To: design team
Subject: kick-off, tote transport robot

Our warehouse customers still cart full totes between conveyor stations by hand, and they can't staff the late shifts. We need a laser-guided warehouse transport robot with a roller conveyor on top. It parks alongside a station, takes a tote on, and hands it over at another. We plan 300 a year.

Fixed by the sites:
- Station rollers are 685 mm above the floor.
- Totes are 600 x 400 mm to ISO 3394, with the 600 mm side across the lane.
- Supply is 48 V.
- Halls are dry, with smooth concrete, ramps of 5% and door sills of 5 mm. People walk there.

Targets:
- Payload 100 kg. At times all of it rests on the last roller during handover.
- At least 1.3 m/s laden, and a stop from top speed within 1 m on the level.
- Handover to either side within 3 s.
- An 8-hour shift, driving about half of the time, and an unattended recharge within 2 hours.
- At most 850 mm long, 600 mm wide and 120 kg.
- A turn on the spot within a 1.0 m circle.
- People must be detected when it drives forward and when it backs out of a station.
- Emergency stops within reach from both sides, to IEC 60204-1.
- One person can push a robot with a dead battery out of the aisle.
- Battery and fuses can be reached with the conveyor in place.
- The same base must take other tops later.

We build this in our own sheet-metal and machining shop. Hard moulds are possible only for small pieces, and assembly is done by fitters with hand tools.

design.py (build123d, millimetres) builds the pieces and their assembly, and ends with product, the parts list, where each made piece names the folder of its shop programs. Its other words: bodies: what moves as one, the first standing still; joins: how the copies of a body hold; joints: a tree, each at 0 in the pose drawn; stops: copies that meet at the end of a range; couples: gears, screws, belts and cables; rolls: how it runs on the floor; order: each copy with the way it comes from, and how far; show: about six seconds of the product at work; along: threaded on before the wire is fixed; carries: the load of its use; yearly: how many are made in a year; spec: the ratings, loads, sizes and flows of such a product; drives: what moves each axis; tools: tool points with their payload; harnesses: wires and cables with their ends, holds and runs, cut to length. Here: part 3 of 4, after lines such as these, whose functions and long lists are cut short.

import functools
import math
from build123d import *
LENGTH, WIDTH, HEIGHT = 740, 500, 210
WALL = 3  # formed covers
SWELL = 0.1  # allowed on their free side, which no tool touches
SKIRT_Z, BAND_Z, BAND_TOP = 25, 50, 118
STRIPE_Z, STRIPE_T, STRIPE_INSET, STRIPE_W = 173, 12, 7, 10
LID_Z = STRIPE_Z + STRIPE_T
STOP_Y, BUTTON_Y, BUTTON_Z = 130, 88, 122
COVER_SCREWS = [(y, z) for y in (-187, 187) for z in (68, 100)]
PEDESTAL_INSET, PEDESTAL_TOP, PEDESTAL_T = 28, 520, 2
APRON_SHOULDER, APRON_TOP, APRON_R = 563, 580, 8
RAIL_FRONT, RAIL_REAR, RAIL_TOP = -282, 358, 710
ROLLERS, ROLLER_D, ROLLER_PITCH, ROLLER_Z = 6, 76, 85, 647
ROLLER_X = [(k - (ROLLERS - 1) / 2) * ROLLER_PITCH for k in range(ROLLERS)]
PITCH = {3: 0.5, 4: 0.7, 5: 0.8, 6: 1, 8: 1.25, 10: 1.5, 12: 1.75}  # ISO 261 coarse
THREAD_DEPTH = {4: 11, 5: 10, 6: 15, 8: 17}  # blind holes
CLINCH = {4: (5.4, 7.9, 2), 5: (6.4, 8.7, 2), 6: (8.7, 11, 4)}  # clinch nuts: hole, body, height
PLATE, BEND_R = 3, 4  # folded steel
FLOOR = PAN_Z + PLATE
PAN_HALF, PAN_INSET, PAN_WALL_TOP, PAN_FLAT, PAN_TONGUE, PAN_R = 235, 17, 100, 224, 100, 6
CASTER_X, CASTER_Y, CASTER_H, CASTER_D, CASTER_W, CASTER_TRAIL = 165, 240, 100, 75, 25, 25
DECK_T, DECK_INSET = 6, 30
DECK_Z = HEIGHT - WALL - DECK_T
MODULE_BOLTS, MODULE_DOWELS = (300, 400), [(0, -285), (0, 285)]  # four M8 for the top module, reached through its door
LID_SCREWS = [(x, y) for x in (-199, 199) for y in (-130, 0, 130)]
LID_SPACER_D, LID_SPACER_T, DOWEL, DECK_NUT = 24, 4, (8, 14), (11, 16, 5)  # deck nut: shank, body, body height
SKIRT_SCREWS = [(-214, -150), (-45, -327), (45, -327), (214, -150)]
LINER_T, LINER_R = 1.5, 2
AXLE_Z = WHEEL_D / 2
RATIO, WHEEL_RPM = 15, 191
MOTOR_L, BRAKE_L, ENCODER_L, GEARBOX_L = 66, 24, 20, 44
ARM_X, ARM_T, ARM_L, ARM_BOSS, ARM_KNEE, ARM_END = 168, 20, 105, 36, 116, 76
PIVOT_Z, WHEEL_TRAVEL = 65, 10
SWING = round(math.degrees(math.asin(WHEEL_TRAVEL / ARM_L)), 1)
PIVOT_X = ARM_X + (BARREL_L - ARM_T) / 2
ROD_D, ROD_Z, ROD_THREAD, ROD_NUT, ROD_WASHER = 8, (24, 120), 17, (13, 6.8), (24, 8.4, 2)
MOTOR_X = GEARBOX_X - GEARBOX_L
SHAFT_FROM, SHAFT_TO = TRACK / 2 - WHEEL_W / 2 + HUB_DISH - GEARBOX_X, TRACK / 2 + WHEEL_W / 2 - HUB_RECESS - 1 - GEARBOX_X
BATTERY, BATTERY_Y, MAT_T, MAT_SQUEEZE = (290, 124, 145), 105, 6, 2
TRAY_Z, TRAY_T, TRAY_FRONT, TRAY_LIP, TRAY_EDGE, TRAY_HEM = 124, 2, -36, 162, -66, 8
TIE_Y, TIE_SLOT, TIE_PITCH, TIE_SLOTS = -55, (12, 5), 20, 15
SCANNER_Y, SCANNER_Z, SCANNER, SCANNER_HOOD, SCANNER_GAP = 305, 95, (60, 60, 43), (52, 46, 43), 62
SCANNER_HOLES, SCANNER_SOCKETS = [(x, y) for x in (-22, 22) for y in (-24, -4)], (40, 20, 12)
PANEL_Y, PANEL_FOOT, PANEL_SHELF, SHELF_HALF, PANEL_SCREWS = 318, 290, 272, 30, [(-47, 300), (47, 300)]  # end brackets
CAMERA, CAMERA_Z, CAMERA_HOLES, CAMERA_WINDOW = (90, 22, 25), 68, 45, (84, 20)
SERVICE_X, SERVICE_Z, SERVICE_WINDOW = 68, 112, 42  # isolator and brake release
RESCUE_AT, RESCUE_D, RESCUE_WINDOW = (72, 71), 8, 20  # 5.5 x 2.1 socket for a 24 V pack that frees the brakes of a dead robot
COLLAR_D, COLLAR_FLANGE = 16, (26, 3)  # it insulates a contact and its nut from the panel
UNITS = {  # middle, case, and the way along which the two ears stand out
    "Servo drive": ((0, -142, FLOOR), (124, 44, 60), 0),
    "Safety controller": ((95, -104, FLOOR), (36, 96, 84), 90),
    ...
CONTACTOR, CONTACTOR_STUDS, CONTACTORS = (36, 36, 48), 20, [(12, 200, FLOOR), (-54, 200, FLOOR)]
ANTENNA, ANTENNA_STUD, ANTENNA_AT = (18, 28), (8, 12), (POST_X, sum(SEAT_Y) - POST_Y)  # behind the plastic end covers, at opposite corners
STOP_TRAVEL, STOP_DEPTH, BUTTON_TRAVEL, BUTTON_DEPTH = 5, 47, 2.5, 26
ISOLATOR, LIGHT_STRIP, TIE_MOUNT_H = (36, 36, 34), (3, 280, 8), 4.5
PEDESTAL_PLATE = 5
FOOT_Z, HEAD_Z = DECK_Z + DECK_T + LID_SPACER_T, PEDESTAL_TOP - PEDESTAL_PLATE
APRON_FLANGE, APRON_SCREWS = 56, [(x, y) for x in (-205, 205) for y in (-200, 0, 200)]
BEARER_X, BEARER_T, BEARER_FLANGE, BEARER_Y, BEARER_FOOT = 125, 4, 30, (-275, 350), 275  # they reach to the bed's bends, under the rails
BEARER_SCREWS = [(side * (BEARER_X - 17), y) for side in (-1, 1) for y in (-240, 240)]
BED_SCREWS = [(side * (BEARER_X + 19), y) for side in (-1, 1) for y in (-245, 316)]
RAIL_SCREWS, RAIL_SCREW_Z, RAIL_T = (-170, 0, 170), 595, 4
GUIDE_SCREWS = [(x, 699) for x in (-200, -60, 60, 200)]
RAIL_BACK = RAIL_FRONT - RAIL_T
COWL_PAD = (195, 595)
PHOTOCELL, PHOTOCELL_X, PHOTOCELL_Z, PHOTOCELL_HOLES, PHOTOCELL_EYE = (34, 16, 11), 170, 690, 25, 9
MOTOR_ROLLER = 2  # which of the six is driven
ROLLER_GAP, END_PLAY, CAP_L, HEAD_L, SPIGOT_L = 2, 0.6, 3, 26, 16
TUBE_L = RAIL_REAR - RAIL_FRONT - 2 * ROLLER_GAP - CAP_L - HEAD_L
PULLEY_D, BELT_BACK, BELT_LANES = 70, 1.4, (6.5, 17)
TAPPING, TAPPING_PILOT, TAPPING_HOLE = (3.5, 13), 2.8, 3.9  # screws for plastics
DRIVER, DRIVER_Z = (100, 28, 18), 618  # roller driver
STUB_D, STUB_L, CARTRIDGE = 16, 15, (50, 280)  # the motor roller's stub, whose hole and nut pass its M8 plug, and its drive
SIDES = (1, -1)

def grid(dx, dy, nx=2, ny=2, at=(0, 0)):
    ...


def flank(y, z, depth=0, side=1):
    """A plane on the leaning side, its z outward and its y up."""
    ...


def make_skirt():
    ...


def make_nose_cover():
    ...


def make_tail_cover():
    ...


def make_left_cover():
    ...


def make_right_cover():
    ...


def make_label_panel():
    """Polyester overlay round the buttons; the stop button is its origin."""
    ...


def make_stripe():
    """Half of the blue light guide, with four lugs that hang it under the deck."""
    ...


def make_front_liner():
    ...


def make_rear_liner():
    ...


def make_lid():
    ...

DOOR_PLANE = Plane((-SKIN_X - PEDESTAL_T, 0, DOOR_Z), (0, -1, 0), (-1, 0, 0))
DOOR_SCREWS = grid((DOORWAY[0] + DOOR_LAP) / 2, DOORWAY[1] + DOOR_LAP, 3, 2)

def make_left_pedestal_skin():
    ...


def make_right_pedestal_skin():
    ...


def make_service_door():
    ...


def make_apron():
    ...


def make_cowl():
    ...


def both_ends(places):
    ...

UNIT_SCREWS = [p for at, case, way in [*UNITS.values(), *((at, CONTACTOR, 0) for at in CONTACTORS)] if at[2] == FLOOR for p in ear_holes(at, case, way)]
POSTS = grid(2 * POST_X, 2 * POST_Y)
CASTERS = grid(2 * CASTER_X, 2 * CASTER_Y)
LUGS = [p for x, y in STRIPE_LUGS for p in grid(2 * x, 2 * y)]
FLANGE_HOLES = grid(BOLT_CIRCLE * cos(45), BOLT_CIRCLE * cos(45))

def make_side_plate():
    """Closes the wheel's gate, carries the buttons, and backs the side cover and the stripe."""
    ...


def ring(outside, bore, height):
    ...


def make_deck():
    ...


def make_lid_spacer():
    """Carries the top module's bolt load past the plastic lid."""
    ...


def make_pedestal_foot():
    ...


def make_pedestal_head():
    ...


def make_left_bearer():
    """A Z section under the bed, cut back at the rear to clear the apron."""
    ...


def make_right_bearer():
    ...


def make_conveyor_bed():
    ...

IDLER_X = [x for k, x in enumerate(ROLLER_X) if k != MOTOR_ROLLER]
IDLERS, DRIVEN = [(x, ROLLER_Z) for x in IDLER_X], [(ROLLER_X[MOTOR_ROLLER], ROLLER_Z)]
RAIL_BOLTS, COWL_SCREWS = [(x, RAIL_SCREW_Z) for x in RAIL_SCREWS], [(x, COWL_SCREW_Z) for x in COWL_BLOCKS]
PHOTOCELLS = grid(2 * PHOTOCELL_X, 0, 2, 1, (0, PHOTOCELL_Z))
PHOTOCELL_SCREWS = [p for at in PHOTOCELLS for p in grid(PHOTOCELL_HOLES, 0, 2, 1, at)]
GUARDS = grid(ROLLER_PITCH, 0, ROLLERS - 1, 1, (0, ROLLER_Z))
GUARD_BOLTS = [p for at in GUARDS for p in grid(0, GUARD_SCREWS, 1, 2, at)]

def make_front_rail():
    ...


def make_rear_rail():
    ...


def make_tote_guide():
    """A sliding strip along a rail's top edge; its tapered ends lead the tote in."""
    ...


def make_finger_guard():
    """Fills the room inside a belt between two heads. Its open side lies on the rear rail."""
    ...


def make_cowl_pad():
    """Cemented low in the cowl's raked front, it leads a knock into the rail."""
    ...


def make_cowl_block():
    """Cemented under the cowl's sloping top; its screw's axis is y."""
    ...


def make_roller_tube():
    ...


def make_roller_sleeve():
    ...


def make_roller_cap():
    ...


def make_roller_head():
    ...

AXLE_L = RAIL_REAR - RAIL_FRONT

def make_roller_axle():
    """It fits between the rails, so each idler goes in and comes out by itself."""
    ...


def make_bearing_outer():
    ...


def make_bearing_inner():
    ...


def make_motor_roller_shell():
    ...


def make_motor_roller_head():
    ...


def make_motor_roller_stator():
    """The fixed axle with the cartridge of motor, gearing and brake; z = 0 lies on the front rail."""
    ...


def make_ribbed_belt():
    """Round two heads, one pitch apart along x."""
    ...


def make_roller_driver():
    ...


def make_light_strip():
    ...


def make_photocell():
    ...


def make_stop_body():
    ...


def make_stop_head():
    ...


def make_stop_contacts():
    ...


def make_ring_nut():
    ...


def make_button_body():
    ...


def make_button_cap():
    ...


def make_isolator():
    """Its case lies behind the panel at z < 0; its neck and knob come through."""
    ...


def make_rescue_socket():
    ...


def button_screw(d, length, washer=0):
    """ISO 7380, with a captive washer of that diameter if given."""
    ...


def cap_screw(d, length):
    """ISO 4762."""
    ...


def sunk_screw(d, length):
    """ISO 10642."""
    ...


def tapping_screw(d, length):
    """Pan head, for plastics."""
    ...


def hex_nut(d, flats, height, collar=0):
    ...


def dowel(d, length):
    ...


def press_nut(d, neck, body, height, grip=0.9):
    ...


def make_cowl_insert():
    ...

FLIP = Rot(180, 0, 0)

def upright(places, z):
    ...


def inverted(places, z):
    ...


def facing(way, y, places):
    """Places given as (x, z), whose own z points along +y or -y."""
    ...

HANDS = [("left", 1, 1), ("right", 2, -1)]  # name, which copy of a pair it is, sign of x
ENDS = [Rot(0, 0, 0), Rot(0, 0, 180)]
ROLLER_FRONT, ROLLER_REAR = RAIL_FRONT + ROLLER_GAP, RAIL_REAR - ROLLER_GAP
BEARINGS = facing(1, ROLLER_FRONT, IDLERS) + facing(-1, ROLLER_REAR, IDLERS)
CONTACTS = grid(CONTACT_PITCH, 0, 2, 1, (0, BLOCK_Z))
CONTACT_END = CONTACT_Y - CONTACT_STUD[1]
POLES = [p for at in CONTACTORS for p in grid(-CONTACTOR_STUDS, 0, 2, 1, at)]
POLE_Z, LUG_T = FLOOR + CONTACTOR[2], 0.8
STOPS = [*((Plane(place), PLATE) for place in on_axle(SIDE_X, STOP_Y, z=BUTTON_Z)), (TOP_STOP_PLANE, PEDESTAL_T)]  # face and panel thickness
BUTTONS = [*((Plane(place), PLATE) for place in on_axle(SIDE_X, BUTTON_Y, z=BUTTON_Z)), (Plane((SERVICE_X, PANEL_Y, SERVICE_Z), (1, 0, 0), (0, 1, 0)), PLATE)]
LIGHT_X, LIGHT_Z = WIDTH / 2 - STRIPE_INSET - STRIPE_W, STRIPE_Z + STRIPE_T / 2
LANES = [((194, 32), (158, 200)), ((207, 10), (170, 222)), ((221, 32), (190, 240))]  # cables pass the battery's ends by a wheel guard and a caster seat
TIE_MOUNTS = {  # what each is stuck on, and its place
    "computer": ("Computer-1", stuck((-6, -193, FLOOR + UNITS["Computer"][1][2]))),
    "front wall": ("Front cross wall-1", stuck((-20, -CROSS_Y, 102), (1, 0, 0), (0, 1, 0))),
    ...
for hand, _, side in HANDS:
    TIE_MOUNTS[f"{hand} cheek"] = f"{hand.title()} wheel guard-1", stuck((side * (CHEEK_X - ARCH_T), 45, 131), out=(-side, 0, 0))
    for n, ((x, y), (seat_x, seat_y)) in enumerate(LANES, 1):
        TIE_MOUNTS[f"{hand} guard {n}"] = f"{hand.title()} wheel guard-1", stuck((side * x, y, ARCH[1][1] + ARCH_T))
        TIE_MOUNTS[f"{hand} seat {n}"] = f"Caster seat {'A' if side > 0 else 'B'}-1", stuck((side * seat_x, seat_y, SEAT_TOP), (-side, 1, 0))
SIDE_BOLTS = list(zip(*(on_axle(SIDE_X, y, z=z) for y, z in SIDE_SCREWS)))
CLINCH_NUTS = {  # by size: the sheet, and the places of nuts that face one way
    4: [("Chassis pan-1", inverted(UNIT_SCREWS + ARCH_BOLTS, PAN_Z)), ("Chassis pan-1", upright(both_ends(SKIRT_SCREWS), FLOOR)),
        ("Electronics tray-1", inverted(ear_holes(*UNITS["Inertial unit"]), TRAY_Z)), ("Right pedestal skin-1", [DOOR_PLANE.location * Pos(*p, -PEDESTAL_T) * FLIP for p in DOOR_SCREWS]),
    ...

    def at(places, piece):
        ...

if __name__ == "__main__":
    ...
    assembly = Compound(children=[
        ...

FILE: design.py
        *at(facing(-1, PANEL_Y - PLATE - COLLAR_FLANGE[1], CONTACTS), hex_nut(10, 16, 5)),  # Contact nut
        *at(facing(1, PANEL_Y, [RESCUE_AT]), make_rescue_socket()),  # Rescue socket
        *at(facing(-1, PANEL_Y - PLATE, [RESCUE_AT]), hex_nut(RESCUE_D, 13, 4)),  # Socket nut
        *at(facing(1, PANEL_Y - PLATE, [(-SERVICE_X, SERVICE_Z)]), make_isolator()),  # Isolator
        *at(facing(1, PANEL_Y, [(-SERVICE_X, SERVICE_Z)]), make_ring_nut()),  # Isolator nut

        *at([Pos(side * (PAN_HALF + PLATE / 2), 0) for side in SIDES], make_side_plate()),  # Side plate
        *at([place for places in SIDE_BOLTS for place in places], button_screw(6, 10)),  # Side screw
        *at(ENDS, make_skirt()),  # Skirt
        *at(inverted(both_ends(SKIRT_SCREWS), SKIRT_Z - SWELL), button_screw(4, 8)),  # Skirt screw
        make_nose_cover(),  # Nose cover-1
        make_tail_cover(),  # Tail cover-1
        make_left_cover(),  # Left cover-1
        make_right_cover(),  # Right cover-1
        *at([flank(y, z, -SWELL, side).location for side in SIDES for y, z in COVER_SCREWS], button_screw(4, 12)),  # Cover screw
        *at([flank(STOP_Y, BUTTON_Z, -SWELL, side).location * end for side, end in zip(SIDES, ENDS)], make_label_panel()),  # Label panel
        *at([face.location for face, _ in STOPS], make_stop_body()),  # Stop body
        *at([face.location for face, _ in STOPS], make_stop_head()),  # Stop head
        *at([face.location for face, _ in STOPS], make_stop_contacts()),  # Stop contacts
        *at([face.offset(-panel).location * FLIP for face, panel in STOPS], make_ring_nut()),  # Stop nut
        *at([face.location for face, _ in BUTTONS[:2]], make_button_body()),  # Button body
        *at([face.location for face, _ in BUTTONS[:2]], make_button_cap()),  # Button cap
        *at([face.offset(-panel).location * FLIP for face, panel in BUTTONS[:2]], hex_nut(16, 19, 3)),  # Button nut
        *at([face.location for face, _ in BUTTONS[2:]], make_button_body()),  # Release body
        *at([face.location for face, _ in BUTTONS[2:]], make_button_cap()),  # Release cap
        *at([face.offset(-panel).location * FLIP for face, panel in BUTTONS[2:]], hex_nut(16, 19, 3)),  # Release nut
        Pos(0, 0, DECK_Z) * make_deck(),  # Deck-1
        *at(upright(POSTS, DECK_Z + DECK_T - 0.04), sunk_screw(8, 20)),  # Deck screw
        *at(inverted(grid(*MODULE_BOLTS), DECK_Z), press_nut(8, *DECK_NUT, DECK_T - 0.5)),  # Deck nut
        *at(upright(MODULE_DOWELS, DECK_Z), dowel(*DOWEL)),  # Deck dowel
        *at(upright(LUGS, LID_Z), ring(8, 4.3, DECK_Z - LID_Z)),  # Stripe spacer
        *at([Pos(0, 0, STRIPE_Z) * end for end in ENDS], make_stripe()),  # Stripe
        *at([end * Pos(LIGHT_X, 0, LIGHT_Z) for end in ENDS], make_light_strip()),  # Light strip
        make_front_liner(),  # Front liner-1
        make_rear_liner(),  # Rear liner-1
        *at(inverted(LUGS, STRIPE_Z - LINER_T), button_screw(4, 35)),  # Stripe screw
        make_lid(),  # Lid-1
        *at(upright(LID_SCREWS, HEIGHT + SWELL), button_screw(4, 10)),  # Lid screw
        *at(upright(grid(*MODULE_BOLTS), HEIGHT - WALL), make_lid_spacer()),  # Lid spacer

        Pos(0, 0, FOOT_Z) * make_pedestal_foot(),  # Pedestal foot-1
        Pos(0, 0, HEAD_Z) * make_pedestal_head(),  # Pedestal head-1
        make_left_pedestal_skin(),  # Left pedestal skin-1
        make_right_pedestal_skin(),  # Right pedestal skin-1
        *at(upright(grid(*MODULE_BOLTS), FOOT_Z + PEDESTAL_PLATE), cap_screw(8, 20)),  # Module screw
        DOOR_PLANE.location * make_service_door(),  # Service door-1
        *at([DOOR_PLANE.location * Pos(*p, PEDESTAL_T) for p in DOOR_SCREWS], button_screw(4, 8)),  # Door screw
        make_apron(),  # Apron-1
        *at(upright(APRON_SCREWS, PEDESTAL_TOP + WALL), button_screw(4, 8)),  # Apron screw
        make_left_bearer(),  # Left bearer-1
        make_right_bearer(),  # Right bearer-1
        *at(upright(BEARER_SCREWS, PEDESTAL_TOP + BEARER_T), button_screw(5, 10)),  # Bearer screw
        make_conveyor_bed(),  # Conveyor bed-1
        *at(upright(BED_SCREWS, APRON_TOP), button_screw(6, 12)),  # Bed screw
        make_front_rail(),  # Front rail-1
        make_rear_rail(),  # Rear rail-1
        Pos(0, RAIL_FRONT, RAIL_TOP) * make_tote_guide(),  # Front guide-1
        Pos(0, RAIL_REAR, RAIL_TOP) * ENDS[1] * make_tote_guide(),  # Rear guide-1
        *at(facing(-1, RAIL_BACK, GUIDE_SCREWS) + facing(1, RAIL_REAR + RAIL_T, GUIDE_SCREWS), tapping_screw(*TAPPING)),  # Guide screw
        *at(facing(-1, RAIL_BACK, RAIL_BOLTS) + facing(1, RAIL_REAR + RAIL_T, RAIL_BOLTS), button_screw(6, 12)),  # Rail screw
        *at(facing(1, ROLLER_FRONT + CAP_L, IDLERS), make_roller_tube()),  # Roller tube
        *at(facing(1, ROLLER_FRONT + CAP_L, IDLERS), make_roller_sleeve()),  # Roller sleeve
        *at(facing(1, ROLLER_FRONT, IDLERS), make_roller_cap()),  # Roller cap
        *at(facing(-1, ROLLER_REAR, IDLERS), make_roller_head()),  # Roller head
        *at(BEARINGS, make_bearing_outer()),  # Bearing outer
        *at(BEARINGS, make_bearing_inner()),  # Bearing inner
        *at(facing(1, RAIL_FRONT, IDLERS), make_roller_axle()),  # Roller axle
        *at(facing(-1, RAIL_BACK, IDLERS) + facing(1, RAIL_REAR + RAIL_T, IDLERS + DRIVEN), button_screw(6, 12, 18)),  # Axle screw
        *at(facing(1, RAIL_FRONT, DRIVEN), make_motor_roller_stator()),  # Motor roller stator
        *at(facing(1, ROLLER_FRONT, DRIVEN), make_motor_roller_shell()),  # Motor roller shell
        *at(facing(-1, ROLLER_REAR, DRIVEN), make_motor_roller_head()),  # Motor roller head
        *at(facing(-1, RAIL_BACK, DRIVEN), hex_nut(STUB_D, 24, 8)),  # Motor roller nut
        *at([facing(1, ROLLER_REAR - BELT_LANES[k % 2], [(x, ROLLER_Z)])[0] for k, x in enumerate(ROLLER_X[:-1])], make_ribbed_belt()),  # Ribbed belt
        *at(facing(-1, RAIL_REAR, GUARDS), make_finger_guard()),  # Finger guard
        *at(facing(1, RAIL_REAR + RAIL_T, GUARD_BOLTS), tapping_screw(*TAPPING)),  # Guard screw
        *at(facing(-1, RAIL_BACK, [(0, DRIVER_Z)]), make_roller_driver()),  # Roller driver
        *at(facing(-1, RAIL_BACK, PHOTOCELLS), make_photocell()),  # Photocell
        *at(facing(-1, RAIL_BACK - PHOTOCELL[2], PHOTOCELL_SCREWS), cap_screw(3, 14)),  # Photocell screw
        make_cowl(),  # Cowl-1
        *at([Pos(x, RAIL_BACK, z) for x, z in COWL_SCREWS], make_cowl_block()),  # Cowl block
        *at([facing(-1, RAIL_BACK, [(side * COWL_PAD[0], COWL_PAD[1])])[0] * end for side, end in zip(SIDES, ENDS)], make_cowl_pad()),  # Cowl pad
        *at(facing(1, RAIL_BACK, COWL_SCREWS), make_cowl_insert()),  # Cowl insert
        *at(facing(1, RAIL_FRONT - 0.02, COWL_SCREWS), sunk_screw(4, 10)),  # Cowl screw
    ])


# The product

def named(piece, *numbers):
    return [f"{piece}-{n}" for n in numbers]


def run(piece, last, first=1):
    return named(piece, *range(first, last + 1))


def thread(d, start, end, male=False, pitch=None):
    return {"male": male, "d": d, "pitch": pitch or PITCH[d], "from": list(start), "to": list(end)}


def tapped(d, places, start, end):
    return [thread(d, (x, y, start), (x, y, end)) for x, y in places]


def bought(name, material, finish, grams, *threads):
    return {"bought": name, "material": material, "finish": finish, "grams": grams, **({"threads": list(threads)} if threads else {})}


STEEL, BRIGHT, ALLOY, FOLDING, ACETAL = "mild steel S235", "free-cutting steel 11SMnPb30", "aluminium 6061-T6", "aluminium 5052-H32", "acetal (POM)"
WHITE, DARK, ROLLER_GREY = "#f1f1f3 plastic", "#444547 plastic", "#4c4d4f rubber"

MADE = {
    ("structural steel S355", "#2b2c2f paint"): ["Chassis pan"],
    (STEEL, "#2b2c2f paint"): ["Side plate", "Front cross wall", "Rear cross wall", "Bulkhead", "Caster seat A", "Caster seat B", "Post seat", "Sensor bracket", "Service panel"],
    (STEEL, "zinc steel"): ["Lid spacer", "Wheel washer", "Caster pad", "Battery strap"],
    ("structural steel S355", "zinc steel"): ["Left bearer", "Right bearer"],
    (STEEL, "#f1f1f3 paint"): ["Pedestal foot", "Pedestal head"],
    (STEEL, "#7c7e83 paint"): ["Front rail", "Rear rail"],
    ("steel DC01", "#f1f1f3 paint"): ["Left pedestal skin", "Right pedestal skin", "Service door"],
    ("structural steel S355", "blackened steel"): ["Suspension arm"],
    ("steel C45", "blackened steel"): ["Pivot bracket", "Pivot barrel", "Pivot pin"],
    (BRIGHT, "zinc steel"): ["Deck post", "Guide rod", "Roller axle"],
    (STEEL, "steel"): ["Roller tube"],
    (ALLOY, "aluminium"): ["Deck", "Wheel hub"],
    (FOLDING, "aluminium"): ["Electronics tray", "Left wheel guard", "Right wheel guard"],
    (FOLDING, "black paint"): ["Front liner", "Rear liner"],
    (FOLDING, "#d6d7d9 paint"): ["Conveyor bed"],
    ("copper", "nickel"): ["Charging contact"],
    (ACETAL, "black plastic"): ["Charging block", "Contact collar", "Roller cap", "Roller head"],
    ("ABS", WHITE): ["Left cover", "Right cover", "Lid", "Apron", "Cowl", "Cowl block", "Cowl pad"],
    ("ABS", "black plastic"): ["Finger guard"],
    ("ABS", DARK): ["Skirt", "Nose cover", "Tail cover"],
    ("PC", "#2a3c8e plastic"): ["Stripe"],
    ("PET", "#dfdfe4 plastic"): ["Label panel"],
    ("TPU", "#262626 rubber"): ["Wheel tread"],
    ("rubber NR", "black rubber"): ["Rubber stop"],
    ("foam", "black rubber"): ["Battery mat"],
    ("rubber NBR", ROLLER_GREY): ["Roller sleeve"],
    ("FR4", "green"): ["Main board"],
}
PIECES = {name: {"folder": name.lower().replace(" ", "_"), "material": material, "finish": finish} for (material, finish), names in MADE.items() for name in names}
PIECES |= {f"{end} guide": {"folder": "tote_guide", "material": ACETAL, "finish": finish} for end, finish in (("Front", WHITE), ("Rear", "#7c7e83 plastic"))}
ROD_L = ROD_Z[1] - ROD_Z[0]
PIECES["Guide rod"]["threads"] = [thread(8, (0, 0, z), (0, 0, z + ROD_THREAD), True) for z in (0, ROD_L - ROD_THREAD)]

MOTOR = "brushless servo motor 48 V 250 W 0.8 N m 3000 rpm, 60 mm flange, with 24 V 1.0 N m spring brake and 2500-line encoder"
GEARBOX = "planetary gearbox 15:1, two stages, 60 mm flange, 20 mm keyed shaft, sealed bearings for 1.5 kN"
CASTER = "swivel castor, top plate 78 x 78, 75 x 25 polyurethane, double ball race, 100 kg"
DRUM_MOTOR = "motor roller 76 x 636, 24 V 40 W brushless, 75 rpm, with gearing, commutation, 10 N m spring holding brake and M8 plug"
BEARING = "conveyor ball bearing 32 x 9, sealed, with long inner ring and 11 mm hexagon bore"
STOP = "emergency stop button 22 mm, 40 mm head, 32 high, twist release, 2 NC, with plug socket"
BUTTON = "momentary push button, 16 mm barrel, high bezel, 24 V 3 A, with screw terminals"
RELEASE = "latching push button switch, 16 mm barrel, high bezel, 24 V 3 A, with screw terminals"
MAIN_SWITCH = "rotary battery isolator switch 60 V 40 A, two poles, 22 mm neck"
PIECES |= {
    "Motor stator": bought(MOTOR, "aluminium", "black paint", 720),
    "Motor rotor": bought(MOTOR, "steel", "steel", 320),
    "Motor brake": bought(MOTOR, "steel", "dark grey paint", 380),
    "Motor encoder": bought(MOTOR, "pa6", "black plastic", 80),
    "Gearbox housing": bought(GEARBOX, "steel", "steel", 850, *tapped(5, FLANGE_HOLES, 0, -13), *tapped(4, FLANGE_HOLES, -GEARBOX_L, 12 - GEARBOX_L)),
    "Gearbox input": bought(GEARBOX, "steel", "steel", 70),
    "Gearbox output": bought(GEARBOX, "steel", "steel", 390, *tapped(6, [(0, 0)], SHAFT_TO, SHAFT_TO - 16)),
    "Wheel key": bought("shaft key with round ends, 6 x 6 x 20, DIN 6885", "steel", "steel", 5),
    "Pivot bush": bought("flanged plain bush 16 x 18 x 17, flange 24, plastic", "filled pa6 with solid lubricant", "dark grey plastic", 1.5),
    "Caster plate": bought(CASTER, "zinc steel", "zinc steel", 280),
    "Caster fork": bought(CASTER, "zinc steel", "zinc steel", 320),
    "Caster wheel": bought(CASTER, "polyurethane", "#333333 rubber", 170),
    "Motor roller stator": bought(DRUM_MOTOR, "steel", "steel", 1900, thread(STUB_D, (0, 0, -STUB_L), (0, 0, 0), True, 1.5), *tapped(6, [(0, 0)], AXLE_L + RAIL_T, AXLE_L + RAIL_T - THREAD_DEPTH[6])),
    "Motor roller shell": bought(DRUM_MOTOR, "steel", ROLLER_GREY, 1900),
    "Motor roller head": bought(DRUM_MOTOR, "pa6", "black plastic", 120),
    "Bearing outer": bought(BEARING, "bearing steel", "steel", 20),
    "Bearing inner": bought(BEARING, "bearing steel", "steel", 16),
    "Ribbed belt": bought("elastic ribbed belt 3PJ 376, stretched by 4 % on its pulleys", "rubber", "black rubber", 10),
    "Battery": bought("lithium iron phosphate battery 48 V 20 Ah in a steel case, with BMS protection, thermistors, CAN and switched charge port", "steel", "#26292e paint", 11000),
    "Servo drive": bought("dual servo drive 48 V, 2 x 10 A, 20 A peak, CANopen, with quick-stop input, chopper, and brake outputs on a supply of their own", "aluminium", "#30343a paint", 520),
    "Safety controller": bought("safety controller 24 V 4 W with speed monitor, two timed safe outputs and four field outputs", "pc", "yellow plastic", 280),
    "Radio": bought("Wi-Fi client radio 4 W, powered over Ethernet, two antenna ports", "aluminium", "grey paint", 220),
    "Converter 24 V": bought("DC-DC converter 48 V to 24 V 120 W", "aluminium", "aluminium", 400),
    "Converter 12 V": bought("DC-DC converter 48 V to 12 V 60 W", "aluminium", "aluminium", 240),
    "Computer": bought("fanless computer 12 V 20 W, three Ethernet ports, one of them powered, USB, CAN", "aluminium", "#3b4048 paint", 950),
    "Fuse block": bought("fuse block 58 V with 20 A main fuse, 5 A auxiliary fuse, 20 A charge fuse and minus bar", "pa6", "black plastic", 150),
    "Braking resistor": bought("wirewound resistor 6.8 ohm in an aluminium case, for pulses of 1000 J, with leads", "aluminium", "aluminium", 45),
    "Precharge resistor": bought("wirewound resistor 47 ohm in an aluminium case, for pulses of 300 J, with leads", "aluminium", "aluminium", 15),
    "Inertial unit": bought("inertial sensor 5 V, serial", "aluminium", "orange paint", 15),
    "Contactor": bought("DC contactor 60 V 50 A, 24 V 2 W coil with suppressor, mirror contact", "pa6", "grey plastic", 150, *tapped(5, grid(CONTACTOR_STUDS, 0, 2, 1), CONTACTOR[2], CONTACTOR[2] - THREAD_DEPTH[5])),
    "Laser scanner": bought("safety laser scanner 24 V 4 W, 270 degrees, Ethernet, two safe outputs, four field sets chosen by two input pairs", "pc", "black plastic", 250, *tapped(3, SCANNER_HOLES, 0, 7)),
    "Depth camera": bought("stereo depth camera 5 V 2 W, USB", "aluminium", "black paint", 75, *tapped(3, grid(CAMERA_HOLES, 0, 2, 1), 0, 7)),
    "Antenna": bought("stub antenna 2.4 and 5 GHz with M8 stud and coax lead", "abs", "black plastic", 20, thread(8, (0, 0, -ANTENNA_STUD[1]), (0, 0, 0), True)),
    "Speaker": bought("loudspeaker 52 x 52 x 24, 8 ohm, 3 W", "steel", "black paint", 90),
    "Light strip": bought("adhesive blue LED strip 24 V 3 W, 280 long, with plug socket", "silicone", "white plastic", 10),
    "Photocell": bought("diffuse photocell sensor 24 V PNP, with lead", "pbt", "black plastic", 15),
    "Roller driver": bought("motor roller driver 24 V 3 A, CANopen, separate logic supply, two sensor inputs", "pc", "grey plastic", 80),
    "Stop body": bought(STOP, "pa6", "yellow plastic", 10, thread(22, (0, 0, -14), (0, 0, 0), True, 1.5)),
    "Stop head": bought(STOP, "pa6", "#d2321e plastic", 12),
    "Stop contacts": bought(STOP, "pa6", "grey plastic", 28),
    "Stop nut": bought(STOP, "pa6", "grey plastic", 3, thread(22, (0, 0, 0), (0, 0, 6), False, 1.5)),
    "Isolator": bought(MAIN_SWITCH, "pa6", "black plastic", 90, thread(22, (0, 0, 0), (0, 0, 11), True, 1.5)),
    "Isolator nut": bought(MAIN_SWITCH, "pa6", "grey plastic", 3, thread(22, (0, 0, 0), (0, 0, 6), False, 1.5)),
    "Rod washer": bought("large or penny washer ISO7093 M8, 24 x 2, zinc steel", "mild steel", "zinc steel", 6),
    "Tie mount": bought("adhesive cable tie mount 19 x 19", "pa6", "white plastic", 1),
    "Deck nut": bought("knurled press-in insert nut M8 with flange, for an 11 mm hole", "steel", "zinc steel", 8, *tapped(8, [(0, 0)], DECK_NUT[2], 0.5 - DECK_T)),
    "Stripe spacer": bought("aluminium round spacer M4 x 16, plain, outside 8", "aluminium", "aluminium", 1.5),
    "Axle screw": bought("button head screw M6 x 12 with captive 18 mm washer", "steel", "zinc steel", 7, thread(6, (0, 0, 0), (0, 0, -12), True)),
}
for name, unit in (("Button", BUTTON), ("Release", RELEASE)):
    PIECES[f"{name} body"] = bought(unit, "stainless steel 304", "stainless steel", 14, thread(16, (0, 0, -15), (0, 0, 0), True, 1))
    PIECES[f"{name} cap"] = bought(unit, "stainless steel 304", "stainless steel", 2)
    PIECES[f"{name} nut"] = bought(unit, "nickel brass", "nickel", 2, thread(16, (0, 0, 0), (0, 0, 3), False, 1))
STANDARD = {
    "ISO4762 M8x16": ["Post screw"], "ISO4762 M8x20": ["Module screw"], "ISO4762 M5x30": ["Gearbox screw"], "ISO4762 M4x16": ["Motor screw"],
    "ISO4762 M4x8": ["Unit screw", "Wheel guard screw"], "ISO4762 M4x6": ["Ear screw"], "ISO4762 M3x14": ["Photocell screw"], "ISO10642 M8x20": ["Deck screw", "Pad screw"], "ISO10642 M4x10": ["Cowl screw"],
    "ISO7380 M8x12": ["Bracket screw"], "ISO7380 M6x16": ["Wheel screw"], "ISO7380 M6x12": ["Rail screw", "Bed screw"], "ISO7380 M6x10": ["Caster screw", "Side screw"],
    "ISO7380 M5x10": ["Bearer screw"], "ISO7380 M5x8": ["Terminal screw", "Tray screw", "Strap screw", "Panel screw"], "ISO7380 M4x35": ["Stripe screw"],
    "ISO7380 M4x12": ["Block screw", "Cover screw"], "ISO7380 M4x10": ["Lid screw"], "ISO7380 M4x8": ["Skirt screw", "Apron screw", "Door screw"],
    "ISO7380 M3x8": ["Scanner screw", "Camera screw"], "ISO7380 M3x6": ["Speaker screw", "Board screw"], "TAPPING 3.5x13": ["Guard screw", "Guide screw"],
    "ISO4026 M5x10": ["Pin screw"], "ISO4032 M8": ["Foot nut"], "ISO7040 M8": ["Lock nut"],
    "ISO4035 M8": ["Rod nut", "Antenna nut"], "ISO4035 M8x1": ["Socket nut"], "ISO4035 M10": ["Contact nut"], "ISO4035 M16x1.5": ["Motor roller nut"],
    "ISO2338 6x12": ["Bracket dowel"], "ISO2338 8x14": ["Deck dowel"], "STANDOFF M3x10": ["Board standoff"], "INSERT M4x6": ["Cowl insert"], "JACK 5.5x2.1": ["Rescue socket"],
    **{f"CLINCH M{size}": [f"Clinch nut M{size}"] for size in CLINCH},
}
PIECES |= {name: {"bought": size} for size, names in STANDARD.items() for name in names}
PIECES["Cover screw"]["finish"] = "#f1f1f3 paint"

IDLER_OF = {k: IDLER_X.index(x) + 1 for k, x in enumerate(ROLLER_X) if k != MOTOR_ROLLER}
HEAD_OF = {k: f"Roller head-{n}" for k, n in IDLER_OF.items()} | {MOTOR_ROLLER: "Motor roller head-1"}
ROLLER_JOINTS = [f"idler {IDLER_OF[k]}" if k in IDLER_OF else "conveyor" for k in range(ROLLERS)]
BODIES, JOINTS, JOINS, COUPLES, DRIVES, END_STOPS = {"chassis": ["Chassis pan-1"]}, [], [], [], [], []


def caster_of(side):
    """The number of the front caster on that side."""
    return CASTERS.index((side * CASTER_X, -CASTER_Y)) + 1


def link(name, on, copies, at, axis, kind="hinge", **more):
    BODIES[name] = copies
    JOINTS.append({"name": name, "type": kind, "on": on, "moves": name, "at": list(at), "axis": list(axis), **more})


for hand, n, side in HANDS:
    arm, wheel, rotor = f"{hand} arm", f"{hand} wheel", f"{hand} rotor"
    c = caster_of(side)
    link(arm, "chassis", [f"{p}-{n}" for p in ("Suspension arm", "Pivot barrel", "Caster pad", "Gearbox housing", "Motor stator", "Motor brake", "Motor encoder")]
         + named("Pivot bush", n, n + 2) + run("Gearbox screw", 4 * n, 4 * n - 3) + run("Motor screw", 4 * n, 4 * n - 3) + run("Pad screw", 2 * n, 2 * n - 1)
         + [f"Caster plate-{c}", *run("Caster screw", 4 * c, 4 * c - 3)], (side * PIVOT_X, -ARM_L, PIVOT_Z), (1, 0, 0), range=[-SWING, SWING])
    link(wheel, arm, [f"{p}-{n}" for p in ("Gearbox output", "Wheel key", "Wheel hub", "Wheel tread", "Wheel washer", "Wheel screw")], (side * ARM_X, 0, AXLE_Z), (1, 0, 0))
    link(rotor, arm, [f"Motor rotor-{n}", f"Gearbox input-{n}"], (side * MOTOR_X, 0, AXLE_Z), (1, 0, 0))
    COUPLES.append({"follows": rotor, "drive": wheel, "ratio": RATIO, "between": [f"Gearbox input-{n}", f"Gearbox output-{n}"], "unit": True})
    DRIVES.append({"joint": wheel, "by": [f"Motor stator-{n}", f"Motor rotor-{n}"], "rated": 9, "peak": 20, "speed": 6 * WHEEL_RPM, "brake": True})
    END_STOPS += [{"joint": arm, "at": -SWING, "between": [f"Suspension arm-{n}", f"Rubber stop-{n}"]}, {"joint": arm, "at": SWING, "between": [f"Suspension arm-{n}", f"Rubber stop-{n + 2}"]}]
    JOINS += [[f"Pivot barrel-{n}", f"Suspension arm-{n}", "press"], *([copy, f"Pivot barrel-{n}", "press"] for copy in named("Pivot bush", n, n + 2))]
    JOINS += [[copy, f"Guide rod-{n}", "press"] for copy in named("Rubber stop", n, n + 2)]
    JOINS += [[copy, f"Pivot bracket-{n}", "press"] for copy in run("Bracket dowel", 2 * n, 2 * n - 1)]
    JOINS += [[f"Wheel tread-{n}", f"Wheel hub-{n}", "overmould"], [f"Label panel-{n}", f"{hand.title()} cover-1", "glue"], [f"Light strip-{n}", f"Stripe-{n}", "glue"]]
    JOINS += [[f"{hand.title()} pedestal skin-1", plate, "weld"] for plate in ("Pedestal foot-1", "Pedestal head-1")]  # TIG
for wall, seats in (("Front cross wall-1", run("Post seat", 2)), ("Rear cross wall-1", ["Caster seat A-1", "Caster seat B-1"])):
    JOINS += [[wall, "Chassis pan-1", "weld"], *([seat, other, "weld"] for seat in seats for other in ("Chassis pan-1", wall))]  # MIG stitch welds
for n, (x, y) in enumerate(CASTERS, 1):
    link(f"caster swivel {n}", "chassis" if y > 0 else "left arm" if x > 0 else "right arm", [f"Caster fork-{n}"], (x, y, CASTER_H - 12), (0, 0, 1))
    link(f"caster wheel {n}", f"caster swivel {n}", [f"Caster wheel-{n}"], (x, y + CASTER_TRAIL, CASTER_D / 2), (1, 0, 0))
link("conveyor", "chassis", ["Motor roller shell-1", "Motor roller head-1"], (ROLLER_X[MOTOR_ROLLER], 0, ROLLER_Z), (0, 1, 0))
DRIVES.append({"joint": "conveyor", "by": ["Motor roller stator-1", "Motor roller shell-1"], "rated": 3, "peak": 5, "speed": 450, "brake": True})
for k, n in IDLER_OF.items():
    nearer = k + 1 if k < MOTOR_ROLLER else k - 1
    link(ROLLER_JOINTS[k], "chassis", [f"Roller {p}-{n}" for p in ("tube", "sleeve", "cap", "head")] + named("Bearing outer", n, n + 5), (ROLLER_X[k], 0, ROLLER_Z), (0, 1, 0))
    COUPLES.append({"follows": ROLLER_JOINTS[k], "drive": ROLLER_JOINTS[nearer], "between": [HEAD_OF[k], HEAD_OF[nearer]], "belt": f"Ribbed belt-{min(k, nearer) + 1}"})
    JOINS += [[f"Roller {p}-{n}", f"Roller tube-{n}", "press"] for p in ("sleeve", "cap", "head")]
    JOINS += [[f"Bearing outer-{n}", f"Roller cap-{n}", "press"], [f"Bearing outer-{n + 5}", f"Roller head-{n}", "press"]]
for n, (name, (face, _)) in enumerate(zip(("left stop", "right stop", "top stop"), STOPS), 1):
    link(name, "chassis", [f"Stop head-{n}"], face.origin, -face.z_dir, "slide", range=[0, STOP_TRAVEL])  # it latches, and a twist frees it
for name, cap, (face, _) in zip(("reset button", "start button", "brake release"), (*run("Button cap", 2), "Release cap-1"), BUTTONS):
    link(name, "chassis", [cap], face.origin, -face.z_dir, "slide", range=[0, BUTTON_TRAVEL])
JOINS += [["Bulkhead-1", "Chassis pan-1", "weld"], ["Battery mat-1", "Chassis pan-1", "glue"]]
JOINS += [["Left pedestal skin-1", "Right pedestal skin-1", "weld"]]  # TIG, both upright seams over their full height, dressed flush
for copies, host, how in ((run("Deck nut", 4) + run("Deck dowel", 2), "Deck-1", "press"), (run("Board standoff", 6), "Electronics tray-1", "press"),
                          (run("Cowl block", 3) + run("Cowl pad", 2), "Cowl-1", "glue")):
    JOINS += [[copy, host, how] for copy in copies]
JOINS += [[f"Tie mount-{n}", host, "glue"] for n, (host, _) in enumerate(TIE_MOUNTS.values(), 1)]
JOINS += [[f"Cowl insert-{n}", f"Cowl block-{n}", "press"] for n in (1, 2, 3)]  # they are melted in with a hot tip
NUTS_IN = {}  # by sheet: its clinch nuts, and the side that they come from
for size, sets in CLINCH_NUTS.items():
    count = 0
    for host, places in sets:
        copies = run(f"Clinch nut M{size}", count + len(places), count + 1)
        count += len(places)
        JOINS += [[copy, host, "press"] for copy in copies]
        NUTS_IN.setdefault(host, []).append((copies, Plane(places[0]).z_dir))

# Order of assembly

ABOVE, BELOW, FRONT, REAR = (0, 0, 1), (0, 0, -1), (0, -1, 0), (0, 1, 0)


def put(copies, way=None, travel=40):
    return {"put": [copies] if isinstance(copies, str) else copies, **({"from": list(way), "travel": travel} if way else {})}


def group(name, *steps):
    return {"group": name, "steps": list(steps)}


def with_nuts(sheet, *more, way=ABOVE, travel=100):
    """A sheet gets its clinch nuts on the press, and is then put in its place."""
    name = f"{sheet.lower()} with nuts"
    return [group(name, put(sheet), *(put(copies, side, 15) for copies, side in NUTS_IN[sheet]), *more), put(f"@{name}", way, travel)]


def stick_mounts(*hosts, travel=15):
    return [put(f"Tie mount-{n}", Plane(place).z_dir, travel) for n, (host, place) in enumerate(TIE_MOUNTS.values(), 1) if host in hosts]


def fit_caster(n):
    return [put([f"Caster {p}-{n}" for p in ("plate", "fork", "wheel")], BELOW, 100), put(run("Caster screw", 4 * n, 4 * n - 3), BELOW, 110)]


def fit_stop(n):
    out = STOPS[n - 1][0].z_dir
    return [put([f"Stop body-{n}", f"Stop head-{n}"], out), *({"put": [f"Stop {p}-{n}"], "path": [list(-out * 200), [0, 0, 150]]} for p in ("nut", "contacts"))]


def fit_button(name, n, out):
    return [put([f"{name} body-{n}", f"{name} cap-{n}"], out), put(f"{name} nut-{n}", -Vector(out), 30)]


def drive_steps(hand, n, side):
    outboard, inboard = (side, 0, 0), (-side, 0, 0)
    return [
        group(f"{hand} wheel", put(f"Wheel hub-{n}"), {"put": [f"Wheel tread-{n}"], "in_place": "poured"}),  # it is injected round the hub in a mould
        group(f"{hand} drive", put(f"Suspension arm-{n}"), put(f"Pivot barrel-{n}", outboard), put(f"Pivot bush-{n}", outboard), put(f"Pivot bush-{n + 2}", inboard),
              put(f"Caster pad-{n}", BELOW), put(run("Pad screw", 2 * n, 2 * n - 1), BELOW), *fit_caster(caster_of(side)),
              put([f"Gearbox {p}-{n}" for p in ("housing", "input", "output")], inboard, 80), put(run("Gearbox screw", 4 * n, 4 * n - 3), outboard, 70),
              put([f"Motor {p}-{n}" for p in ("stator", "rotor", "brake", "encoder")], inboard), put(run("Motor screw", 4 * n, 4 * n - 3), inboard, 130),
              put(f"Wheel key-{n}", FRONT, 20), put(f"@{hand} wheel", outboard, 50), put(f"Wheel washer-{n}", outboard), put(f"Wheel screw-{n}", outboard)),
        put(f"@{hand} drive", ABOVE, 210), put(f"Pivot pin-{n}", outboard, 110), put(f"Pin screw-{n}", ABOVE),
        *(put(f"{p}-{n}", REAR) for p in ("Foot nut", "Rod washer", "Rubber stop")), put(f"Guide rod-{n}", ABOVE, 100), put(f"Rod nut-{n}", BELOW),
        put(f"Rubber stop-{n + 2}", ABOVE), put(f"Rod washer-{n + 2}", ABOVE), put(f"Lock nut-{n}", ABOVE),
        put(f"{hand.title()} wheel guard-1", ABOVE, 140), put(run("Wheel guard screw", 2 * n, 2 * n - 1), ABOVE, 150), *stick_mounts(f"{hand.title()} wheel guard-1"),
    ]


def side_steps(hand, n, side):
    return [group(f"{hand} side", put(f"Side plate-{n}"), *fit_stop(n), *fit_button("Button", n, (side, 0, 0))), put(f"@{hand} side", (side, 0, 0), 70), put(run("Side screw", 4 * n, 4 * n - 3), (side, 0, 0))]


def cover_steps(hand, n, side):
    return [group(f"{hand} cover", put(f"{hand.title()} cover-1"), put(f"Label panel-{n}", (side, 0, 0))),
            put(f"@{hand} cover", (side, 0, 0), 110), put(run("Cover screw", 4 * n, 4 * n - 3), flank(0, BAND_Z, 0, side).z_dir)]


def idler_steps(k):
    """Working outward from the motor roller, an idler is lowered just beyond its place, moved in to its holes, given its belt and screwed."""
    n, gap, outward = IDLER_OF[k], k + (k < MOTOR_ROLLER), 1 if k > MOTOR_ROLLER else -1
    return [group(f"idler {n}", put(f"Roller tube-{n}"), put(f"Roller sleeve-{n}", REAR, TUBE_L + 20), put(f"Roller cap-{n}", FRONT), put(f"Roller head-{n}", REAR),
                  put([f"Bearing outer-{n}", f"Bearing inner-{n}"], FRONT), put([f"Bearing outer-{n + 5}", f"Bearing inner-{n + 5}"], REAR), put(f"Roller axle-{n}", REAR, AXLE_L + 20)),
            put(f"Finger guard-{gap}", (outward, 0, 0)), put(run("Guard screw", 2 * gap, 2 * gap - 1), REAR),
            {"put": [f"@idler {n}"], "path": [[20 * outward, 0, 0], [0, 0, 120]]},
            {"put": [f"Ribbed belt-{gap}"], "in_place": "threaded"},  # it hangs on the inner neighbour's head from before that was screwed
            put(f"Axle screw-{n + 5}", REAR), put(f"Axle screw-{n}", FRONT)]


ORDER = [
    put("Chassis pan-1"), *(put(copies, way, 15) for copies, way in NUTS_IN["Chassis pan-1"]),
    *with_nuts("Bulkhead-1"), *with_nuts("Front cross wall-1"), *with_nuts("Rear cross wall-1"), put(["Caster seat A-1", "Caster seat B-1", *run("Post seat", 2)], ABOVE, 100),
    put(run("Deck post", 4), ABOVE), put(run("Post screw", 4), BELOW, 100),
    put(run("Antenna", 2), ABOVE), put(run("Antenna nut", 2), BELOW, 100), *(step for n, (_, y) in enumerate(CASTERS, 1) if y > 0 for step in fit_caster(n)),
    put("Speaker-1", ABOVE, 100), put(run("Speaker screw", 4), FRONT, 35),
    *(step for _, n, _ in HANDS for step in (group(f"bracket {n}", put(f"Pivot bracket-{n}"), put(run("Bracket dowel", 2 * n, 2 * n - 1), BELOW)), put(f"@bracket {n}", ABOVE, 100))),
    put(run("Bracket screw", 8), BELOW),
    *(step for hand in HANDS for step in drive_steps(*hand)),
    put([f"{name}-1" for name, unit in UNITS.items() if unit[0][2] == FLOOR] + run("Contactor", 2), ABOVE, 180), put(run("Unit screw", len(UNIT_SCREWS)), ABOVE, 180),
    *stick_mounts("Front cross wall-1", "Caster seat A-1", "Caster seat B-1", "Computer-1"),
    group("nose sensors", put("Sensor bracket-1"), put("Laser scanner-1", ABOVE), put(run("Scanner screw", 4), BELOW, 80), put("Depth camera-1", FRONT), put(run("Camera screw", 2), REAR)),
    group("service panel", put("Service panel-1"), put("Laser scanner-2", ABOVE), put(run("Scanner screw", 8, 5), BELOW, 80), put("Charging block-1", REAR), put(run("Block screw", 4), FRONT),
          put(run("Charging contact", 2), REAR, 60), put(run("Contact collar", 2), FRONT), put(run("Contact nut", 2), FRONT), put(run("Terminal screw", 6, 5), FRONT),
          put("Rescue socket-1", REAR), put("Socket nut-1", FRONT), *fit_button("Release", 1, REAR)),
    put("@nose sensors", ABOVE, 120), put("@service panel", ABOVE, 120), put(run("Panel screw", 4), ABOVE, 120),
    {"put": ["Isolator-1"], "path": [[0, -26, 0], [0, 0, 100]]}, put("Isolator nut-1", REAR), put(run("Terminal screw", 4), ABOVE),
    *with_nuts("Electronics tray-1", put(run("Board standoff", 6), BELOW), put("Inertial unit-1", ABOVE), put(run("Ear screw", 2), ABOVE)),
    {"put": run("Tray screw", 4), "path": [[0, -12, 0], [0, 0, 60]]}, put("Main board-1", ABOVE, 80), put(run("Board screw", 6), ABOVE, 80),
    put("Battery mat-1", ABOVE, 180), put("Battery-1", ABOVE, 180), put("Battery strap-1", ABOVE, 180), put(run("Strap screw", 4), ABOVE, 180),
    *(step for hand in HANDS for step in side_steps(*hand)),
    put(run("Skirt", 2), BELOW, 60), put(run("Skirt screw", 8), BELOW), put("Nose cover-1", FRONT, 320), put("Tail cover-1", REAR, 220),
    *(step for hand in HANDS for step in cover_steps(*hand)),
    group("deck", put("Deck-1"), put(run("Deck nut", 4), BELOW), put(run("Deck dowel", 2), ABOVE), put(run("Stripe spacer", 8), BELOW), put(run("Stripe", 2), BELOW),
          *(put(f"Light strip-{n}", (-side, 0, 0), 15) for _, n, side in HANDS), put(["Front liner-1", "Rear liner-1"], BELOW), put(run("Stripe screw", 8), BELOW, 70)),
    put("@deck", ABOVE, 80), put(run("Deck screw", 4), ABOVE), put("Lid-1", ABOVE), put(run("Lid screw", 6), ABOVE), put(run("Lid spacer", 4), ABOVE),
    group("pedestal", put("Pedestal foot-1"), put("Left pedestal skin-1", (1, 0, 0), 240), put("Pedestal head-1", ABOVE), *with_nuts("Right pedestal skin-1", way=(-1, 0, 0), travel=240),
          *fit_stop(3), *stick_mounts("Left pedestal skin-1", "Pedestal head-1", travel=WIDTH)),
    put("@pedestal", ABOVE), put(run("Module screw", 4), ABOVE, 340), put("Apron-1", ABOVE), put(run("Apron screw", 6), ABOVE, 80),
    *with_nuts("Left bearer-1"), *with_nuts("Right bearer-1"), put(run("Bearer screw", 4), ABOVE, 80),
    *with_nuts("Conveyor bed-1"), put(run("Bed screw", 4), ABOVE),
    put("Front rail-1", ABOVE), put(run("Rail screw", 3), FRONT),
    {"put": [f"Motor roller {p}-1" for p in ("stator", "shell", "head")], "path": [[0, 15, 0], [0, 0, 120]]}, put("Motor roller nut-1", FRONT),
    put("Rear rail-1", REAR), put([*run("Rail screw", 6, 4), "Axle screw-11"], REAR),
    *(step for k in sorted(IDLER_OF, key=lambda k: abs(k - MOTOR_ROLLER)) for step in idler_steps(k)),
    put(["Front guide-1", "Rear guide-1"], ABOVE), put(run("Guide screw", 4), FRONT), put(run("Guide screw", 8, 5), REAR),
    put(["Roller driver-1", *run("Photocell", 2)], FRONT), put(run("Ear screw", 4, 3) + run("Photocell screw", 4), FRONT),
    group("cowl", put("Cowl-1"), put(run("Cowl block", 3) + run("Cowl pad", 2), REAR), put(run("Cowl insert", 3), REAR)), put("@cowl", FRONT, 100), put(run("Cowl screw", 3), REAR, 20),
    put("Service door-1", DOOR_PLANE.z_dir), put(run("Door screw", 6), DOOR_PLANE.z_dir),
]


SWIVELS = {f"caster swivel {n}": math.copysign(180, x) for n, (x, _) in enumerate(CASTERS, 1)}
SHOW = [
    {"move": {"roll": 500}, "seconds": 1.6},
    {"move": {"conveyor": 540}, "seconds": 1.3, "steady": True},
    {"move": {"conveyor": 0}, "seconds": 1.3, "steady": True},
    {"move": {"roll": 400, **SWIVELS}, "seconds": 0.7},
    {"move": {"roll": 0}, "seconds": 1.4},
]

# Wiring

FIELDS = "FIELD_A1 FIELD_A2 FIELD_B1 FIELD_B2"  # two complementary pairs
SOCKET_NETS = {  # on the main board: use, family, and the nets from pin 1 on
    "J1": ("Supply", "Micro-Fit", "+24V GND"),
    "J2": ("Servo drive", "XH", "+24V_DRIVE GND CAN_H CAN_L ENABLE RELEASE +24V_BRAKE"),
    "J3": ("Safety controller", "PHD", f"+24V_SAFE RELEASE GND MIRROR4 ENABLE STATUS COIL1 COIL2 GND RESET STOP_A3 STOP_B3 FRONT_A FRONT_B {FIELDS} REAR_A REAR_B STOP_A0 STOP_B0"),
    "J4": ("Computer", "PH", "CAN_H CAN_L GND"),
    "J5": ("Front scanner", "XH", f"+24V_SCAN FRONT_A GND FRONT_B {FIELDS}"),
    "J6": ("Rear scanner", "XH", f"+24V_SCAN REAR_A GND REAR_B {FIELDS}"),
    "J7": ("Left side", "PH", "STOP_A0 STOP_A1 STOP_B0 STOP_B1 +24V_SAFE RESET"),
    "J8": ("Right side", "PH", "STOP_A1 STOP_A2 STOP_B1 STOP_B2 +24V_SAFE START"),
    "J9": ("Contactors", "XH", "COIL1 GND +24V_SAFE MIRROR1 COIL2 GND MIRROR1 MIRROR2 +24V_DRIVE RELEASE +24V_RESCUE GND"),
    "J10": ("Top module", "Micro-Fit", "+24V_TOP GND +24V_AUX GND CAN_H CAN_L STOP_A2 STOP_A3 STOP_B2 STOP_B3"),
    "J11": ("Left light", "PH", "+24V_AUX LIGHT_L"),
    "J12": ("Right light", "PH", "+24V_AUX LIGHT_R"),
    "J13": ("Speaker", "XH", "SPK_P SPK_N"),
    "J14": ("Battery data", "PH", "CAN_H CAN_L GND"),
    "J15": ("Inertial unit", "PH", "+5V GND IMU_TX IMU_RX"),
}
HARNESSES = []
ACROSS = (1, 0, 0)


def harness(name, after, ends, holds, runs, wires=(), cables=()):
    HARNESSES.append({"name": name, "after": after, "ends": ends, "holds": holds, "runs": runs, "wires": list(wires), "cables": list(cables)})


def plug(copy, by, at, out=ABOVE, row=ACROSS, **more):
    return {"on": copy, "by": by, "at": list(at), "out": list(out), "row": list(row), **more}


def on_top(unit, by, x, y, **more):
    """A socket in the top of a boxed unit, measured from its middle."""
    middle, case, _ = UNITS[unit]
    return plug(f"{unit}-1", by, Vector(middle) + Vector(x, y, case[2]), **more)


def on_board(ref):
    return {"board": "Main board-1", "ref": ref, "keyed": "by its label and its length"}


def on_battery(by, x, z, way):
    return plug("Battery-1", by, (x, BATTERY_Y + way * BATTERY[1] / 2, z), (0, way, 0))


def on_pole(k, out):
    return plug(f"Contactor-{k // 2 + 1}", "ring M5", (*POLES[k], POLE_Z), out, ABOVE)


def on_scanner(n, x, by, **more):
    y = SCANNER_Y - (SCANNER[1] + SCANNER_SOCKETS[1]) / 2
    return plug(f"Laser scanner-{n}", by, (x, y * (-1) ** n, SCANNER_Z + SCANNER_SOCKETS[2]), **more)


def on_isolator(z):
    return plug("Isolator-1", "ferrule", (-SERVICE_X, PANEL_Y - PLATE - ISOLATOR[2], SERVICE_Z + z), FRONT, pitch=8)


def on_contact(n):
    x, z = CONTACTS[n - 1]
    return plug(f"Charging contact-{n}", "ring M5", (x, CONTACT_END, z), BELOW, FRONT)


def tie(copy, x, y, z, d, along=REAR):
    """A bundle of diameter d, tied down on a face at that height."""
    return {"tie": copy, "at": [x, y, z + d / 2 + 0.2], "along": list(along)}


def bar_tie(x, d):
    return tie("Electronics tray-1", x, TIE_Y, TRAY_LIP, d)


def mount_tie(name, d):
    place = Plane(TIE_MOUNTS[name][1])
    return {"tie": f"Tie mount-{list(TIE_MOUNTS).index(name) + 1}", "at": list(place.offset(TIE_MOUNT_H + d / 2 + 0.2).origin), "along": list(place.y_dir)}


def lane_ties(hand, n, d):
    return {on: mount_tie(f"{hand} {on} {n}", d) for on in ("guard", "seat")}


def lane(side, n, length):
    """From the caster seat over the side buttons to the wheel guard."""
    return ["seat", length, [side * LANES[n - 1][0][0], STOP_Y, 152], "guard"]


def covered(cover, *via):
    return {"via": list(via), "cover": cover}


def colour(net):
    return "red" if net[0] == "+" else {"GND": "black", "CAN_H": "yellow", "CAN_L": "green"}.get(net, "orange" if net.startswith("STOP") else "white")


def board_wires(ref, size, amps, start="board", **ends):
    """The socket's pins in turn, shared out over the ends: so many to each."""
    pins = [f"{end}.{k}" for end, count in ends.items() for k in range(1, count + 1)]
    return [[net, f"{start}.{k}", pin, f"{size} {colour(net)}", amps if net[0] in "+G" else 0.1] for k, (net, pin) in enumerate(zip(SOCKET_NETS[ref][2].split(), pins), 1)]


def pair(net, a, b, size, amps, first=1):
    return [[net, f"{a}.{first}", f"{b}.1", f"{size} red", amps], ["GND", f"{a}.{first + 1}", f"{b}.2", f"{size} black", amps]]


def ready_made(name, after, kind, d, a, b, holds, *via):
    harness(name, after, {"a": a, "b": b}, holds, [["a", *via, "b"]], cables=[{"kind": kind, "d": d, "from": "a", "to": "b", "amps": 0.4}])


# Supply rails
#   48 V 20 A   battery > main fuse > isolator > two contactors in series > servo drive (12 A, and 22 A for a second at the peak)
#               contactor 2 closes 0.5 s before contactor 1, so the drive's 2 mF charge with 1.2 A through the 47 ohm across contactor 1
#               the drive's chopper puts what the battery doesn't take of a stop's 240 J into the braking resistor
#   48 V 5 A    isolator > auxiliary fuse > both converters
#   48 V 15 A   charging contacts > the isolator's second pole > 20 A fuse > the battery's charge port, which conducts only while it sees the charger's voltage
#   24 V 5 A    converter > main board, whose fuses feed drive logic (2 A), stop circuit (2 A), scanners (1 A), and lights and the roller driver's logic (1 A)
#   24 V, cut   main board > force-guided relays K1 and K2 in series > motor roller (4 A) and wheel brakes (1 A); all three brakes close without it
#   24 V 2 A    rescue socket > fuse > diode > drive logic and brake release, when the battery is dead or isolated
#   12 V 5 A    converter > computer, which feeds the camera by USB and the radio by Ethernet
#   5 V, 3.3 V  made on the main board, for its controller, the speaker and the inertial unit
# Drivers and inputs
#   wheel motors and brakes: servo drive, by the motor cables; encoders: servo drive, by the encoder cables, and on to the safety controller
#   three stop buttons in series on two channels, reset button, brake release and scanners: safety controller, through the main board
# Stops, category 1 to IEC 60204-1
#   a stop button, a scanner or the brake release drops ENABLE, and the drive ramps down at 1.5 m/s2; at standstill, or after 1.1 s, COIL1 and COIL2 drop
#   each of them opens one contactor and one relay, which cuts wheels, conveyor and the brakes' supply; the four mirror contacts must close before a reset
#   the wheel speeds choose the scanners' fields: docking (to 0.3 m/s), slow, fast forward, reverse
# The controller starts at 0.7 m/s2 and keeps curves under 0.7 m/s2.
HEAVY, ETHERNET, COAX = "2.5 mm2 silicone", ("slim Cat6 cable", 3.8), ("RG178 coax", 1.8)
CHARGE_AMPS = 15
FRONT_BAY, REAR_BAY, STRAPPED = "Board screw-1", "Terminal screw-1", "Strap screw-1"  # the steps after which they are laid

harness("Main switching", REAR_BAY, {"fuse": on_top("Fuse block", "ferrule", -18, -6, pitch=8), "switch": on_isolator(8)},
        {}, [["fuse", 105, [-35, 243, 110], "switch"]], [["+48V_FUSED", "fuse.1", "switch.1", f"{HEAVY} red", 16], ["+48V", "fuse.2", "switch.2", f"{HEAVY} red", 16]])
harness("Contactor feed", REAR_BAY, {"fuse": on_top("Fuse block", "ferrule", POLES[0][0], -2), "pole": on_pole(0, REAR), "resistor": on_top("Precharge resistor", "lead", 0, 7)},
        {}, [["fuse", 36, "pole"], ["pole", 75, [45, 218, 78], "resistor"]], [["+48V", "fuse.1", "pole.1", f"{HEAVY} red", 12], ["+48V", "pole.1", "resistor.1", "1.5 mm2 silicone red", 1.2]])
harness("Contactor link", REAR_BAY, {"a": on_pole(1, (-0.6, 0.8, 0)), "b": on_pole(2, (0.6, 0.8, 0)), "resistor": on_top("Precharge resistor", "lead", 0, -7)},
        {}, [["a", 40, "b"], ["a", 145, [-5, 218, 98], [45, 200, 100], "resistor"]], [["+48V_LINK", "a.1", "b.1", f"{HEAVY} red", 12], ["+48V_LINK", "a.1", "resistor.1", "1.5 mm2 silicone red", 1.2]])
harness("Battery", STRAPPED, {"battery": on_battery("XT60", 45, 150, 1), "fuse": on_top("Fuse block", "ferrule", 45, -6, pitch=8)},
        {}, [["battery", 120, [45, 222, 130], "fuse"]], pair("+48V_BATTERY", "battery", "fuse", HEAVY, 16))
harness("Charge lead", STRAPPED, {"battery": on_battery("Powerpole 2", 4, 135, 1), "fuse": on_top("Fuse block", "ferrule", 4, -6, pitch=8)},
        {}, [["battery", 109, [4, 224, 120], "fuse"]], pair("+48V_CHARGE", "battery", "fuse", HEAVY, CHARGE_AMPS))
FUSE_BACK = Vector(UNITS["Fuse block"][0]) + Vector(0, UNITS["Fuse block"][1][1] / 2, 12)
harness("Charge switching", REAR_BAY, {"fuse": plug("Fuse block-1", "ferrule", FUSE_BACK - Vector(40, 0), REAR), "switch": on_isolator(-8), "contact": on_contact(1)}, {},
        [["fuse", 95, [-55, 272, 60], [-70, 260, 88], "switch"], ["switch", 120, [-60, 262, 88], [-38, 290, 45], "contact"]],
        [["+48V_CHARGE_FUSED", "fuse.1", "switch.1", f"{HEAVY} red", CHARGE_AMPS], ["+48V_DOCK", "switch.2", "contact.1", f"{HEAVY} red", CHARGE_AMPS]])
harness("Charge return", REAR_BAY, {"fuse": plug("Fuse block-1", "ferrule", FUSE_BACK + Vector(CONTACTS[1][0], 0), REAR), "contact": on_contact(2)}, {},
        [["fuse", 55, "contact"]], [["GND", "fuse.1", "contact.1", f"{HEAVY} black", CHARGE_AMPS]])
harness("Drive power", FRONT_BAY, {"pole": on_pole(3, REAR), "minus": on_top("Fuse block", "ferrule", -34, -6), "drive": on_top("Servo drive", "XT60", -33, -12)},
        {"fork": {"at": [-90, 232, 122], "along": [-1, 0, 0]}, **lane_ties("right", 2, 8), "bar": bar_tie(-130, 8)},
        [["pole", 60, "fork"], ["minus", 90, "fork"], ["fork", 90, *lane(-1, 2, 240), 115, [-170, -25, 178], "bar", 185, [-75, -125, 165], "drive"]],
        [["+48V_DRIVE", "pole.1", "drive.1", f"{HEAVY} red", 12], ["GND", "minus.1", "drive.2", f"{HEAVY} black", 12]])
harness("Braking resistor", FRONT_BAY, {"resistor": on_top("Braking resistor", "lead", -18, 0, pitch=6), "drive": on_top("Servo drive", "JST VH 2", -34, 12)}, {},
        [covered("twisted", "resistor", 120, [-33, -105, 118], "drive")], [[net, f"resistor.{k}", f"drive.{k}", "AWG18 silicone white", 1] for k, net in enumerate(("CHOPPER_P", "CHOPPER_N"), 1)])
harness("Converter feed", FRONT_BAY, {"fuse": on_top("Fuse block", "Micro-Fit 2x2", -50, -6), "24": on_top("Converter 24 V", "Micro-Fit 2x1", 0, 10), "12": on_top("Converter 12 V", "Micro-Fit 2x1", 0, 15)},
        {**lane_ties("right", 3, 5), "fork": {"at": [-165, -85, 160], "along": list(ACROSS)}},
        [covered("braid", "fuse", 180, [-90, 247, 118], [-140, 252, 116], *lane(-1, 3, 235), 145, "fork"), ["fork", 70, "24"], ["fork", 110, "12"]],
        pair("+48V_AUX", "fuse", "24", "AWG20", 2.8) + pair("+48V_AUX", "fuse", "12", "AWG20", 0.8, 3))
harness("24 V", FRONT_BAY, {"board": on_board("J1"), "unit": on_top("Converter 24 V", "JST VH 2", 0, -25)}, {"bar": bar_tie(-110, 5)},
        [["board", 55, "bar", 105, [-118, -105, 155], "unit"]], board_wires("J1", "AWG18", 5, unit=2))
harness("12 V", FRONT_BAY, {"unit": on_top("Converter 12 V", "pluggable 3.81 2", 0, -22), "computer": on_top("Computer", "Micro-Fit 2x1", -62, -10)}, {},
        [["unit", 135, [-77, -175, 135], "computer"]], pair("+12V", "unit", "computer", "AWG20", 2.5))
